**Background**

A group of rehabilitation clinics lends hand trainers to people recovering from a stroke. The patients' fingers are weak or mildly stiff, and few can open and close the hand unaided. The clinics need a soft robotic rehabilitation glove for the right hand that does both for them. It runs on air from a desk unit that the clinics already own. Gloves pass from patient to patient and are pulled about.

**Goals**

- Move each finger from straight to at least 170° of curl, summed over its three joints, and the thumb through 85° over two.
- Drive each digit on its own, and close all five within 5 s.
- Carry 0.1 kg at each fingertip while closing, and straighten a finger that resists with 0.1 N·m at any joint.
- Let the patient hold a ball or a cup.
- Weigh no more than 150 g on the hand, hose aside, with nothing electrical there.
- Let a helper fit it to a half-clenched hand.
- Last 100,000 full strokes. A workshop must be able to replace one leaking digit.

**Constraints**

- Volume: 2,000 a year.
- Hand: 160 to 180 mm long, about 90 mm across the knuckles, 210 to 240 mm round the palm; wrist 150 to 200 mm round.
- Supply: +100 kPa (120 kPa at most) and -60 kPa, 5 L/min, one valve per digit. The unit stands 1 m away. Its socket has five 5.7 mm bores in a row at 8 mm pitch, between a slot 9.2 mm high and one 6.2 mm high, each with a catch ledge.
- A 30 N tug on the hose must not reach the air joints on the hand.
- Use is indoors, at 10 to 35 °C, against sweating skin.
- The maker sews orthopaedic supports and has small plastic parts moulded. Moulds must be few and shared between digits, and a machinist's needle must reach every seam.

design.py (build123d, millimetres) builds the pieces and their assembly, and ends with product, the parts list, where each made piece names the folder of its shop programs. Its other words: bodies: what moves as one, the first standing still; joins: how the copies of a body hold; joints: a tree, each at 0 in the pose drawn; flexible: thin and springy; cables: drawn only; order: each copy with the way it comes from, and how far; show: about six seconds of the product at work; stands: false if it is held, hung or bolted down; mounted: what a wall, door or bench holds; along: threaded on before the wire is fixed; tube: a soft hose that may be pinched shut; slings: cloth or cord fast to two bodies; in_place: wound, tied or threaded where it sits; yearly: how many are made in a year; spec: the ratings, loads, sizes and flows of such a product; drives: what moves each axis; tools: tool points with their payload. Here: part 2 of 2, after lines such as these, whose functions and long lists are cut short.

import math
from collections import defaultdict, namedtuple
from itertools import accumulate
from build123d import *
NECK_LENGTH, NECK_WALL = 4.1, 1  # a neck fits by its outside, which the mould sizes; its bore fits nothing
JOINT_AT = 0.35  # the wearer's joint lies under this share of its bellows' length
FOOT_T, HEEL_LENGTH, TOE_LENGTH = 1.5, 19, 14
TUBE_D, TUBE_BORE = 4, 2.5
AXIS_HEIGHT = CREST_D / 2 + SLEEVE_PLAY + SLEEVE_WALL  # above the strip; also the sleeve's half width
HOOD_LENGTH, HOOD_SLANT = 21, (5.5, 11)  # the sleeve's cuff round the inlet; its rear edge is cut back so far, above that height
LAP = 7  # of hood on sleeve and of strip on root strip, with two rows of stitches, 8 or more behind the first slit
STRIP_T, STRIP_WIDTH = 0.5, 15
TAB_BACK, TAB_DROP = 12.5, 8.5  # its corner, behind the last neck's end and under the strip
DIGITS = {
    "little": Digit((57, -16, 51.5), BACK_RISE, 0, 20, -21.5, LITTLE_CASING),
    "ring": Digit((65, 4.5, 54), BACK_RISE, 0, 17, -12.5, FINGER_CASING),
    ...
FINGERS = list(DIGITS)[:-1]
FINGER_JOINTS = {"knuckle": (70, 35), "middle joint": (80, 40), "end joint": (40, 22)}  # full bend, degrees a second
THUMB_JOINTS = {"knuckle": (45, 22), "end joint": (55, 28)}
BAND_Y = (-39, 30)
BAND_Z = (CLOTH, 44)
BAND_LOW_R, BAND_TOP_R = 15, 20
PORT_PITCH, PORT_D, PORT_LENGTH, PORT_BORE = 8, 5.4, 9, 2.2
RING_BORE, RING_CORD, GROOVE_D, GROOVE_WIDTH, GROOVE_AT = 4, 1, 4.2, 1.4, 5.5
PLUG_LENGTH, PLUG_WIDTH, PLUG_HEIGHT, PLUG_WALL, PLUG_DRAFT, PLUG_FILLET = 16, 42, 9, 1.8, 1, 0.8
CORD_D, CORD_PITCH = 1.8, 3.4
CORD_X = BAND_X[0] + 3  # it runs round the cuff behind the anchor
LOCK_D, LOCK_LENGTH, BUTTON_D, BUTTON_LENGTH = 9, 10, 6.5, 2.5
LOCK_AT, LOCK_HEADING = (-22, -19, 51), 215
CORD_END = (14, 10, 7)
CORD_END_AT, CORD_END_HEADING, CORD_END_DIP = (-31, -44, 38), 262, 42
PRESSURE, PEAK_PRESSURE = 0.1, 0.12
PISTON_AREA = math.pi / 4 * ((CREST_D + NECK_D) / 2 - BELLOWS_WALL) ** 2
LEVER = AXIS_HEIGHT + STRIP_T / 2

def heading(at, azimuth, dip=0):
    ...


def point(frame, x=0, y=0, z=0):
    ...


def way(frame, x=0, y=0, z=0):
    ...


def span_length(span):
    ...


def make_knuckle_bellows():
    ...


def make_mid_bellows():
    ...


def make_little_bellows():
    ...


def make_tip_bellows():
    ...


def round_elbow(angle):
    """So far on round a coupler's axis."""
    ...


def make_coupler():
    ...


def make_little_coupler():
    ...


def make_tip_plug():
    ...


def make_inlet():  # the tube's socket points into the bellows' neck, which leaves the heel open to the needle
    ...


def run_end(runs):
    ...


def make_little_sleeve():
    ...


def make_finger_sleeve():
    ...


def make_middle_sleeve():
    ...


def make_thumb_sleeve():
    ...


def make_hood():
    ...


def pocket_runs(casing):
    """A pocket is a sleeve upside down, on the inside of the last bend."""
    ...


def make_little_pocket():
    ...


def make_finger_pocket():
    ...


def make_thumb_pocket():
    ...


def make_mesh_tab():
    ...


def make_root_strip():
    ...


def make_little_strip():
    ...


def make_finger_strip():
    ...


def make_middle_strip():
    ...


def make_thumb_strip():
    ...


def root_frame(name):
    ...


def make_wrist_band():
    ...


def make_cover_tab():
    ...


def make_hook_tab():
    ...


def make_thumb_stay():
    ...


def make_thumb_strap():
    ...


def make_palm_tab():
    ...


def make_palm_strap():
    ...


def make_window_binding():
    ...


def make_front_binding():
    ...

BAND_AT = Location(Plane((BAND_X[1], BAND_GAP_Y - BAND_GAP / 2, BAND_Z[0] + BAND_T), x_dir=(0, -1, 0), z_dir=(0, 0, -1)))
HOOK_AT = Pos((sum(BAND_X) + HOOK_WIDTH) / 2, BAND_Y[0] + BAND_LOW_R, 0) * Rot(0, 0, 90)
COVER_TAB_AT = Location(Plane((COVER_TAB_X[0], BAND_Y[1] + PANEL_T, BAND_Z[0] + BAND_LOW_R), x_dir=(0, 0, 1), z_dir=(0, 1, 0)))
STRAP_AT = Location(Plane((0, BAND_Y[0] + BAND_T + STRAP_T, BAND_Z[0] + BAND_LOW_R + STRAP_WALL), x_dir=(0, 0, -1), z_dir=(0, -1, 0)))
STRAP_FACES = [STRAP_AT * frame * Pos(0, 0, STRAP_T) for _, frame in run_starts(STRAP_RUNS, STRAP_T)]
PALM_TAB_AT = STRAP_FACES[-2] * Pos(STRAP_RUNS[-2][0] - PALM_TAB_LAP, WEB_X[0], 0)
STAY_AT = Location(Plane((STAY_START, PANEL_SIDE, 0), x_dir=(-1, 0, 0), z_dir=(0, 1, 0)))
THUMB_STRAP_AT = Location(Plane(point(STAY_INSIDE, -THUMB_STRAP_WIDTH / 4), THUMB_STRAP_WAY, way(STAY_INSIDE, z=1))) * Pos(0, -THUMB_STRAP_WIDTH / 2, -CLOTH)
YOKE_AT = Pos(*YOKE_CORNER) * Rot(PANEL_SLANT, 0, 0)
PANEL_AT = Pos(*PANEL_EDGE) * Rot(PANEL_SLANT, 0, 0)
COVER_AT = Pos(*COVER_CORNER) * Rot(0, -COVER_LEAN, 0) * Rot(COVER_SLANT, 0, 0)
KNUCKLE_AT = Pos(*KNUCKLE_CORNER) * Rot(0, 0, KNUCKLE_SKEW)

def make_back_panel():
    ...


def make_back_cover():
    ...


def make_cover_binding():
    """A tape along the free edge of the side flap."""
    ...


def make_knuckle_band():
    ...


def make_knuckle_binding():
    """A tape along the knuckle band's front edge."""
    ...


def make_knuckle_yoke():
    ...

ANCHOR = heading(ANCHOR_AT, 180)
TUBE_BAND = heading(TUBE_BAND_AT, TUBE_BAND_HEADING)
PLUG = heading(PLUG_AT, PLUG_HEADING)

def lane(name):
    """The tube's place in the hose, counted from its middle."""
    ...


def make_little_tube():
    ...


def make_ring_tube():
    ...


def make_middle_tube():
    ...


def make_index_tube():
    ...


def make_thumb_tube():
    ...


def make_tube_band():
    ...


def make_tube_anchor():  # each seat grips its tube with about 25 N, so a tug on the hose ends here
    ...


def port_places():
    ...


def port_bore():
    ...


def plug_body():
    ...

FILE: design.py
def make_hose_plug():
    bore = port_bore()
    with BuildPart() as piece:
        add(plug_body())
        with Locations(*port_places()):
            add(bore, mode=Mode.SUBTRACT)
    return piece.part


def make_o_ring():
    with BuildPart() as piece:
        Torus((RING_BORE + RING_CORD) / 2, RING_CORD / 2)
    return piece.part


# The drawcord: two strands, sewn to the two sides of the wrist band, 29 or more beyond the anchor's foot. A lock holds them drawn, with the cuff gathered between

LOCK = heading(LOCK_AT, LOCK_HEADING)
CORD_TIP = heading(CORD_END_AT, CORD_END_HEADING, CORD_END_DIP)


def make_cord_lock():
    with BuildPart() as piece:
        Cylinder(LOCK_D / 2, LOCK_LENGTH)
        fillet(piece.edges().filter_by(GeomType.CIRCLE), 1)
        with Locations((0, 0, LOCK_LENGTH / 2)):
            Cylinder(BUTTON_D / 2, BUTTON_LENGTH, align=(Align.CENTER, Align.CENTER, Align.MIN))
        fillet(piece.edges().sort_by(Axis.Z)[-1], 1)
        with BuildSketch(Plane.YZ), GridLocations(0, CORD_PITCH, 1, 2):
            Circle(CORD_D / 2 + 0.1)
        extrude(amount=LOCK_D, both=True, mode=Mode.SUBTRACT)
    return piece.part


def make_cord_end():
    with BuildPart() as piece:
        Box(*CORD_END, align=(Align.MIN, Align.CENTER, Align.CENTER))
        fillet(piece.edges(), 1.2)
        with BuildSketch(Plane.YZ):
            SlotCenterToCenter(CORD_D, CORD_D + 0.2)
        extrude(amount=CORD_END[0] / 2, mode=Mode.SUBTRACT)
    return piece.part


def on_cuff(side, degrees):
    """A frame on the cord, so far up round the band's near (-1) or far (1) shoulder; Z points on over the wrist."""
    centre = Pos(CORD_X, BAND_Y[side > 0] - side * BAND_TOP_R, BAND_Z[1] - BAND_TOP_R)
    return centre * Rot(side * degrees, 0, 0) * Pos(0, side * (BAND_TOP_R + CORD_D / 2), 0)


def cord(side):
    cuff = [on_cuff(side, 0) * Pos(0, 0, BAND_Z[0] + BAND_LOW_R + BAND_TOP_R - BAND_Z[1]), *(on_cuff(side, degrees) for degrees in (0, 30, 60))]
    if side > 0:
        cuff += [on_cuff(side, 90) * Pos(0, 0, run) for run in (0, BAND_TOP_R / 2)]
    stops = [(at.position, way(at, z=1)) for at in cuff] + [(point(LOCK, x, 0, side * CORD_PITCH / 2), way(LOCK, 1)) for x in (-LOCK_D / 2, LOCK_D / 2)]
    stops += [(point(CORD_TIP, x, side * CORD_D / 2), way(CORD_TIP, 1)) for x in (0, CORD_END[0] / 2)]
    return {"d": CORD_D, "finish": "black fabric", "through": [["hand", list(at), list(toward)] for at, toward in stops]}


# Where the copies lie, and how they are joined, moved and put together

places, bodies, joins, joints, slings, drives, tools, flows, digit_steps = defaultdict(list), {"hand": []}, [], [], [], [], [], [], []


def put(piece, frame, body="hand"):
    places[piece].append(frame)
    bodies.setdefault(body, []).append(copy := f"{piece}-{len(places[piece])}")
    return copy


def step(copy, toward, travel):
    return {"put": [copy], "from": list(toward), "travel": travel}


for name, digit in DIGITS.items():
    root, casing = root_frame(name), digit.casing
    frame, links, elbow = root * Pos(0, 0, AXIS_HEIGHT), ["hand"], casing.elbow
    behind = inlet = put("Inlet", root)
    chain = [{"put": [inlet]}]
    for span, (joint, (full_bend, speed)) in zip(casing.spans, (THUMB_JOINTS if name == "thumb" else FINGER_JOINTS).items()):
        link, end = f"{name} {joint}", frame * Pos(span_length(span), 0, 0)
        actuator = put(f"{span.name} bellows", frame, link)
        if joint == "end joint":
            ahead = put("Tip plug", end * Pos(0, 0, -AXIS_HEIGHT) * Rot(0, 0, 180), link)
        else:
            ahead = put(elbow.name, end * round_elbow(elbow.angle / 2), link)
        # The necks are solvent-welded in their sockets; the air swells them against the wall, and the thrust presses them home
        joins += [[actuator, behind, "weld"], [actuator, ahead, "weld"]]
        chain += [step(actuator, way(frame, 1), 10), step(ahead, way(end, 1), 10)]
        bend = elbow.angle if joint == "middle joint" else elbow.angle / 2  # as drawn, a joint has half of each coupler beside it
        joints.append({"name": link, "type": "hinge", "on": links[-1], "moves": link, "at": list(point(frame, JOINT_AT * span_length(span), 0, -AXIS_HEIGHT)), "axis": list(way(frame, y=1)),
                       "range": [-bend, full_bend - bend], "flexes": actuator})
        # One air line drives all the joints of a digit together, though each is listed with a drive
        rated, peak = (round(pressure * PISTON_AREA * LEVER / 1000, 3) for pressure in (PRESSURE, PEAK_PRESSURE))
        drives.append({"joint": link, "by": [actuator, behind], "rated": rated, "peak": peak, "speed": speed})
        frame, links, behind = end * round_elbow(elbow.angle), [*links, link], ahead
    rear, middle, front = links[-3:]  # sleeve and strip span the last two joints
    mouth, under = root * Pos(HOOD_LENGTH - LAP, 0, 0), end * Pos(0, 0, -AXIS_HEIGHT - STRIP_T) * Rot(180, 0, 0)
    root_strip = put("Root strip", root * Pos(-HEEL_LENGTH, -STRIP_WIDTH / 2, -2 * STRIP_T), rear)
    hood = put("Hood", root * Pos(0, 0, -STRIP_T), rear)
    strip = put(f"{casing.name} strip", mouth * Pos(0, -STRIP_WIDTH / 2, -STRIP_T), middle)
    cover = put(f"{casing.name} sleeve", mouth, middle)
    stall = put(f"{casing.fit.name} pocket", under * run_end(pocket_runs(casing)).inverse(), front)
    base = "Thumb stay-1" if name == "thumb" else "Back panel-1"
    joins += [[a, b, "sew"] for a, b in ((root_strip, base), (root_strip, inlet), (inlet, base), (hood, root_strip), (strip, root_strip), (cover, hood),
                                         (cover, strip), (stall, strip), (strip, ahead), (cover, ahead), (stall, ahead))]
    slings += [[copy, "hand", rear] for copy in (root_strip, hood) if name in FINGERS] + [[copy, rear, front] for copy in (strip, cover)]
    sewing = [{"put": [strip]}, step(root_strip, way(root, z=-1), 10), step(stall, way(under, z=1), 20), step(cover, way(root, z=1) + way(end, z=1), 25), step(hood, way(root, -1), 25)]
    if name == "index":
        tab = put("Mesh tab", under * Location(Plane((-TAB_BACK, -casing.fit.section.half_width, TAB_DROP), x_dir=(0, 0, -1), z_dir=(0, -1, 0))), front)
        joins.append([tab, stall, "sew"])
        sewing.append(step(tab, way(end, y=1), 10))
    # The casing is sewn empty, and turned. The chain is welded and leak-tested aside, and slid in through the hood; the lip is tacked, and the heel is stitched down on the hand
    digit_steps += [{"group": f"{name} chain", "steps": chain}, {"group": name, "steps": [*sewing, {"put": [f"@{name} chain"], "along": cover}]}, step(f"@{name}", way(root, 1, 0, 1), 40)]
    tools.append({"on": ahead, "at": list(point(under, z=casing.fit.section.height)), "payload_kg": 0.1})
    flows.append({"of": "air", "bar": 10 * PEAK_PRESSURE, "in": list(point(PLUG, PLUG_LENGTH + PORT_LENGTH - 1, lane(name) * PORT_PITCH)), "out": list(point(end, -NECK_LENGTH)), "bore": 1})
    joins += [[f"{name.title()} tube-1", other, how] for other, how in ((inlet, "glue"), ("Tube anchor-1", "clamp"), ("Tube band-1", "clamp"), ("Hose plug-1", "press"))]


def copies(name, make):
    piece = make()
    return [frame * piece for frame in places[name]]


if __name__ == "__main__":
    o_ring = make_o_ring()
    assembly = Compound(children=[
        BAND_AT * make_wrist_band(),  # Wrist band-1
        HOOK_AT * make_hook_tab(),  # Hook tab-1
        STRAP_AT * make_palm_strap(),  # Palm strap-1
        STRAP_FACES[0] * make_window_binding(),  # Window binding-1
        STRAP_FACES[0] * make_front_binding(),  # Front binding-1
        PANEL_AT * make_back_panel(),  # Back panel-1
        PALM_TAB_AT * make_palm_tab(),  # Palm tab-1
        STAY_AT * make_thumb_stay(),  # Thumb stay-1
        THUMB_STRAP_AT * make_thumb_strap(),  # Thumb strap-1
        YOKE_AT * make_knuckle_yoke(),  # Knuckle yoke-1
        KNUCKLE_AT * make_knuckle_band(),  # Knuckle band-1
        KNUCKLE_AT * make_knuckle_binding(),  # Knuckle binding-1
        COVER_AT * make_back_cover(),  # Back cover-1
        COVER_AT * make_cover_binding(),  # Cover binding-1
        COVER_TAB_AT * make_cover_tab(),  # Cover tab-1
        *copies("Little sleeve", make_little_sleeve),  # Little sleeve
        *copies("Finger sleeve", make_finger_sleeve),  # Finger sleeve
        *copies("Middle sleeve", make_middle_sleeve),  # Middle sleeve
        *copies("Thumb sleeve", make_thumb_sleeve),  # Thumb sleeve
        *copies("Hood", make_hood),  # Hood
        *copies("Knuckle bellows", make_knuckle_bellows),  # Knuckle bellows
        *copies("Mid bellows", make_mid_bellows),  # Mid bellows
        *copies("Little bellows", make_little_bellows),  # Little bellows
        *copies("Tip bellows", make_tip_bellows),  # Tip bellows
        *copies("Root strip", make_root_strip),  # Root strip
        *copies("Little strip", make_little_strip),  # Little strip
        *copies("Finger strip", make_finger_strip),  # Finger strip
        *copies("Middle strip", make_middle_strip),  # Middle strip
        *copies("Thumb strip", make_thumb_strip),  # Thumb strip
        *copies("Mesh tab", make_mesh_tab),  # Mesh tab
        *copies("Inlet", make_inlet),  # Inlet
        *copies("Coupler", make_coupler),  # Coupler
        *copies("Little coupler", make_little_coupler),  # Little coupler
        *copies("Tip plug", make_tip_plug),  # Tip plug
        *copies("Little pocket", make_little_pocket),  # Little pocket
        *copies("Finger pocket", make_finger_pocket),  # Finger pocket
        *copies("Thumb pocket", make_thumb_pocket),  # Thumb pocket
        make_little_tube(),  # Little tube-1
        make_ring_tube(),  # Ring tube-1
        make_middle_tube(),  # Middle tube-1
        make_index_tube(),  # Index tube-1
        make_thumb_tube(),  # Thumb tube-1
        ANCHOR * make_tube_anchor(),  # Tube anchor-1
        TUBE_BAND * make_tube_band(),  # Tube band-1
        PLUG * make_hose_plug(),  # Hose plug-1
        *[PLUG * port * Pos(PLUG_LENGTH + GROOVE_AT, 0, 0) * Rot(0, 90, 0) * o_ring for port in port_places()],  # O-ring
        LOCK * make_cord_lock(),  # Cord lock-1
        CORD_TIP * make_cord_end(),  # Cord end-1
    ])


def made(name, material, finish, **more):
    return name, {"folder": name.lower().replace(" ", "_"), "material": material, "finish": finish, **more}


def grip(knuckles, others, thumb):
    """From the resting curve, the fingers' knuckles, their other joints and the thumb go their share of the way to a fist, or if negative to straight."""
    shares = [thumb if j["name"].startswith("thumb") else knuckles if j["on"] == "hand" else others for j in joints]
    return {j["name"]: round(abs(share) * j["range"][share > 0], 1) for j, share in zip(joints, shares)}


TEAL = "#14b4c0 plastic"  # what the slits show
TUBES = [f"{name.title()} tube-1" for name in DIGITS]
product = {
    "name": "Soft rehabilitation glove",
    "yearly": 2000,
    "pieces": dict([
        *(made(name, "fabric", "black fabric") for name in ("Hook tab", "Cover tab", "Palm tab", "Palm strap", "Window binding", "Front binding", "Back panel", "Thumb stay",
                                                            "Thumb strap", "Hood", "Mesh tab", "Knuckle yoke", "Knuckle band", "Knuckle binding", "Back cover", "Cover binding")),
        made("Wrist band", "fabric", "#23232d fabric"),
        *(made(name, "fabric", "black fabric") for name in places if name.endswith(("strip", "sleeve", "pocket"))),
        *(made(name, "PVC", TEAL, flexible=True) for name in places if name.endswith("bellows")),
        made("Inlet", "PVC", "black plastic"),
        made("Tip plug", "PVC", TEAL),
        *(made(name, "TPU", TEAL) for name in ("Coupler", "Little coupler")),
        made("Tube anchor", "TPU", "black plastic"),
        made("Tube band", "TPU", "#c8ccd0 plastic"),
        made("Hose plug", "acetal (POM)", "black plastic"),
        *((copy[:-2], {"bought": "polyurethane air tube 4 x 2.5, 8 bar", "material": "TPU", "finish": "black plastic", "tube": TUBE_D, "flexible": True}) for copy in TUBES),
        ("O-ring", {"bought": "ORING 4x1"}),
        ("Cord lock", {"bought": "spring cord lock, two holes, for 2 mm cord", "material": "acetal (POM)", "finish": "black plastic", "grams": 0.9}),
        ("Cord end", {"bought": "cord end clip for 2 mm cord", "material": "acetal (POM)", "finish": "black plastic", "grams": 0.7}),
    ]),
    "bodies": bodies,
    # Hook tab, palm tab, thumb strap and cover tab are sewn at one end; the other hooks onto the loop face of band, strap or tab, for which no join stands
    "joins": joins + [[a + "-1", b + "-1", "sew"] for a, b in (
        ("Hook tab", "Wrist band"), ("Palm strap", "Wrist band"), ("Window binding", "Palm strap"), ("Front binding", "Palm strap"), ("Back panel", "Wrist band"),
        ("Back panel", "Palm strap"), ("Palm tab", "Back panel"), ("Thumb stay", "Wrist band"), ("Tube anchor", "Wrist band"), ("Back cover", "Wrist band"),
        ("Thumb stay", "Back panel"), ("Thumb strap", "Thumb stay"), ("Knuckle yoke", "Knuckle band"),
        ("Knuckle band", "Back cover"), ("Knuckle binding", "Knuckle band"), ("Cover binding", "Back cover"), ("Cover tab", "Back cover"))],
    "joints": joints,
    "slings": slings,
    "drives": drives,
    "tools": tools,
    # Supply: the glove carries no current. The desk unit's pump gives +100 or -60 kPa at 5 L/min through one valve a digit, and vents when it stops or loses power.
    # It holds the pressure limit, the timer and the stop key. Each of the plug's five ports feeds one tube, one inlet and all the bellows of that digit:
    # little, ring, middle, index, and thumb, beside the low latch. The two cables are the strands of the drawcord.
    "cables": [cord(1), cord(-1)],
    "order": [
        {"put": ["Wrist band-1"]},
        step("Hook tab-1", (0, 0, -1), 10),
        step("Palm strap-1", (1, 0, 0), 40),
        step("Window binding-1", (0, -1, 0), 10),
        step("Front binding-1", (0, -1, -0.6), 10),
        step("Back panel-1", (0, 0, 1), 50),
        step("Palm tab-1", (0, 0, -1), 20),
        step("Thumb stay-1", (0, 1, 0), 10),
        step("Thumb strap-1", (0, 0, -1), 20),
        step("Tube anchor-1", (0, 0, 1), 10),
        *digit_steps,
        *({"put": [copy], "in_place": "threaded"} for copy in TUBES),
        {"put": ["Tube band-1"], "along": "Middle tube-1"},
        {"group": "plug", "steps": [{"put": ["Hose plug-1"]}, {"put": [f"O-ring-{k + 1}" for k in range(len(DIGITS))], "from": list(way(PLUG, 1)), "travel": 10}]},
        step("@plug", way(PLUG, 1), 15),
        {"group": "cover", "steps": [{"put": ["Back cover-1"]}, step("Knuckle band-1", (0, 0, -1), 10), step("Knuckle binding-1", (0, 0, 1), 40),
                                     step("Cover binding-1", (0, -1, 0), 10), step("Cover tab-1", (0, -1, 0), 10), step("Knuckle yoke-1", (0, 0, -1), 30)]},
        step("@cover", (0, 0, 1), 60),
        step("Cord lock-1", way(LOCK, 1), 20),
        step("Cord end-1", way(CORD_TIP, 1), 15),
    ],
    "show": [{"move": grip(*shares), "seconds": seconds} for *shares, seconds in ((0.5, 0.75, 0.15, 1.2), (-0.5, -0.18, -0.3, 1.5), (-0.2, 0, 0.6, 1.1), (0.5, 0.75, 0, 1.3), (0, 0, 0, 1.1))],
    "stands": False,
    "mounted": ["Wrist band-1"],  # it is worn: the wrist carries it
    "spec": {"grams": 130, "flows": flows},  # an estimate: 110 for the glove and 20 for this length of hose
}
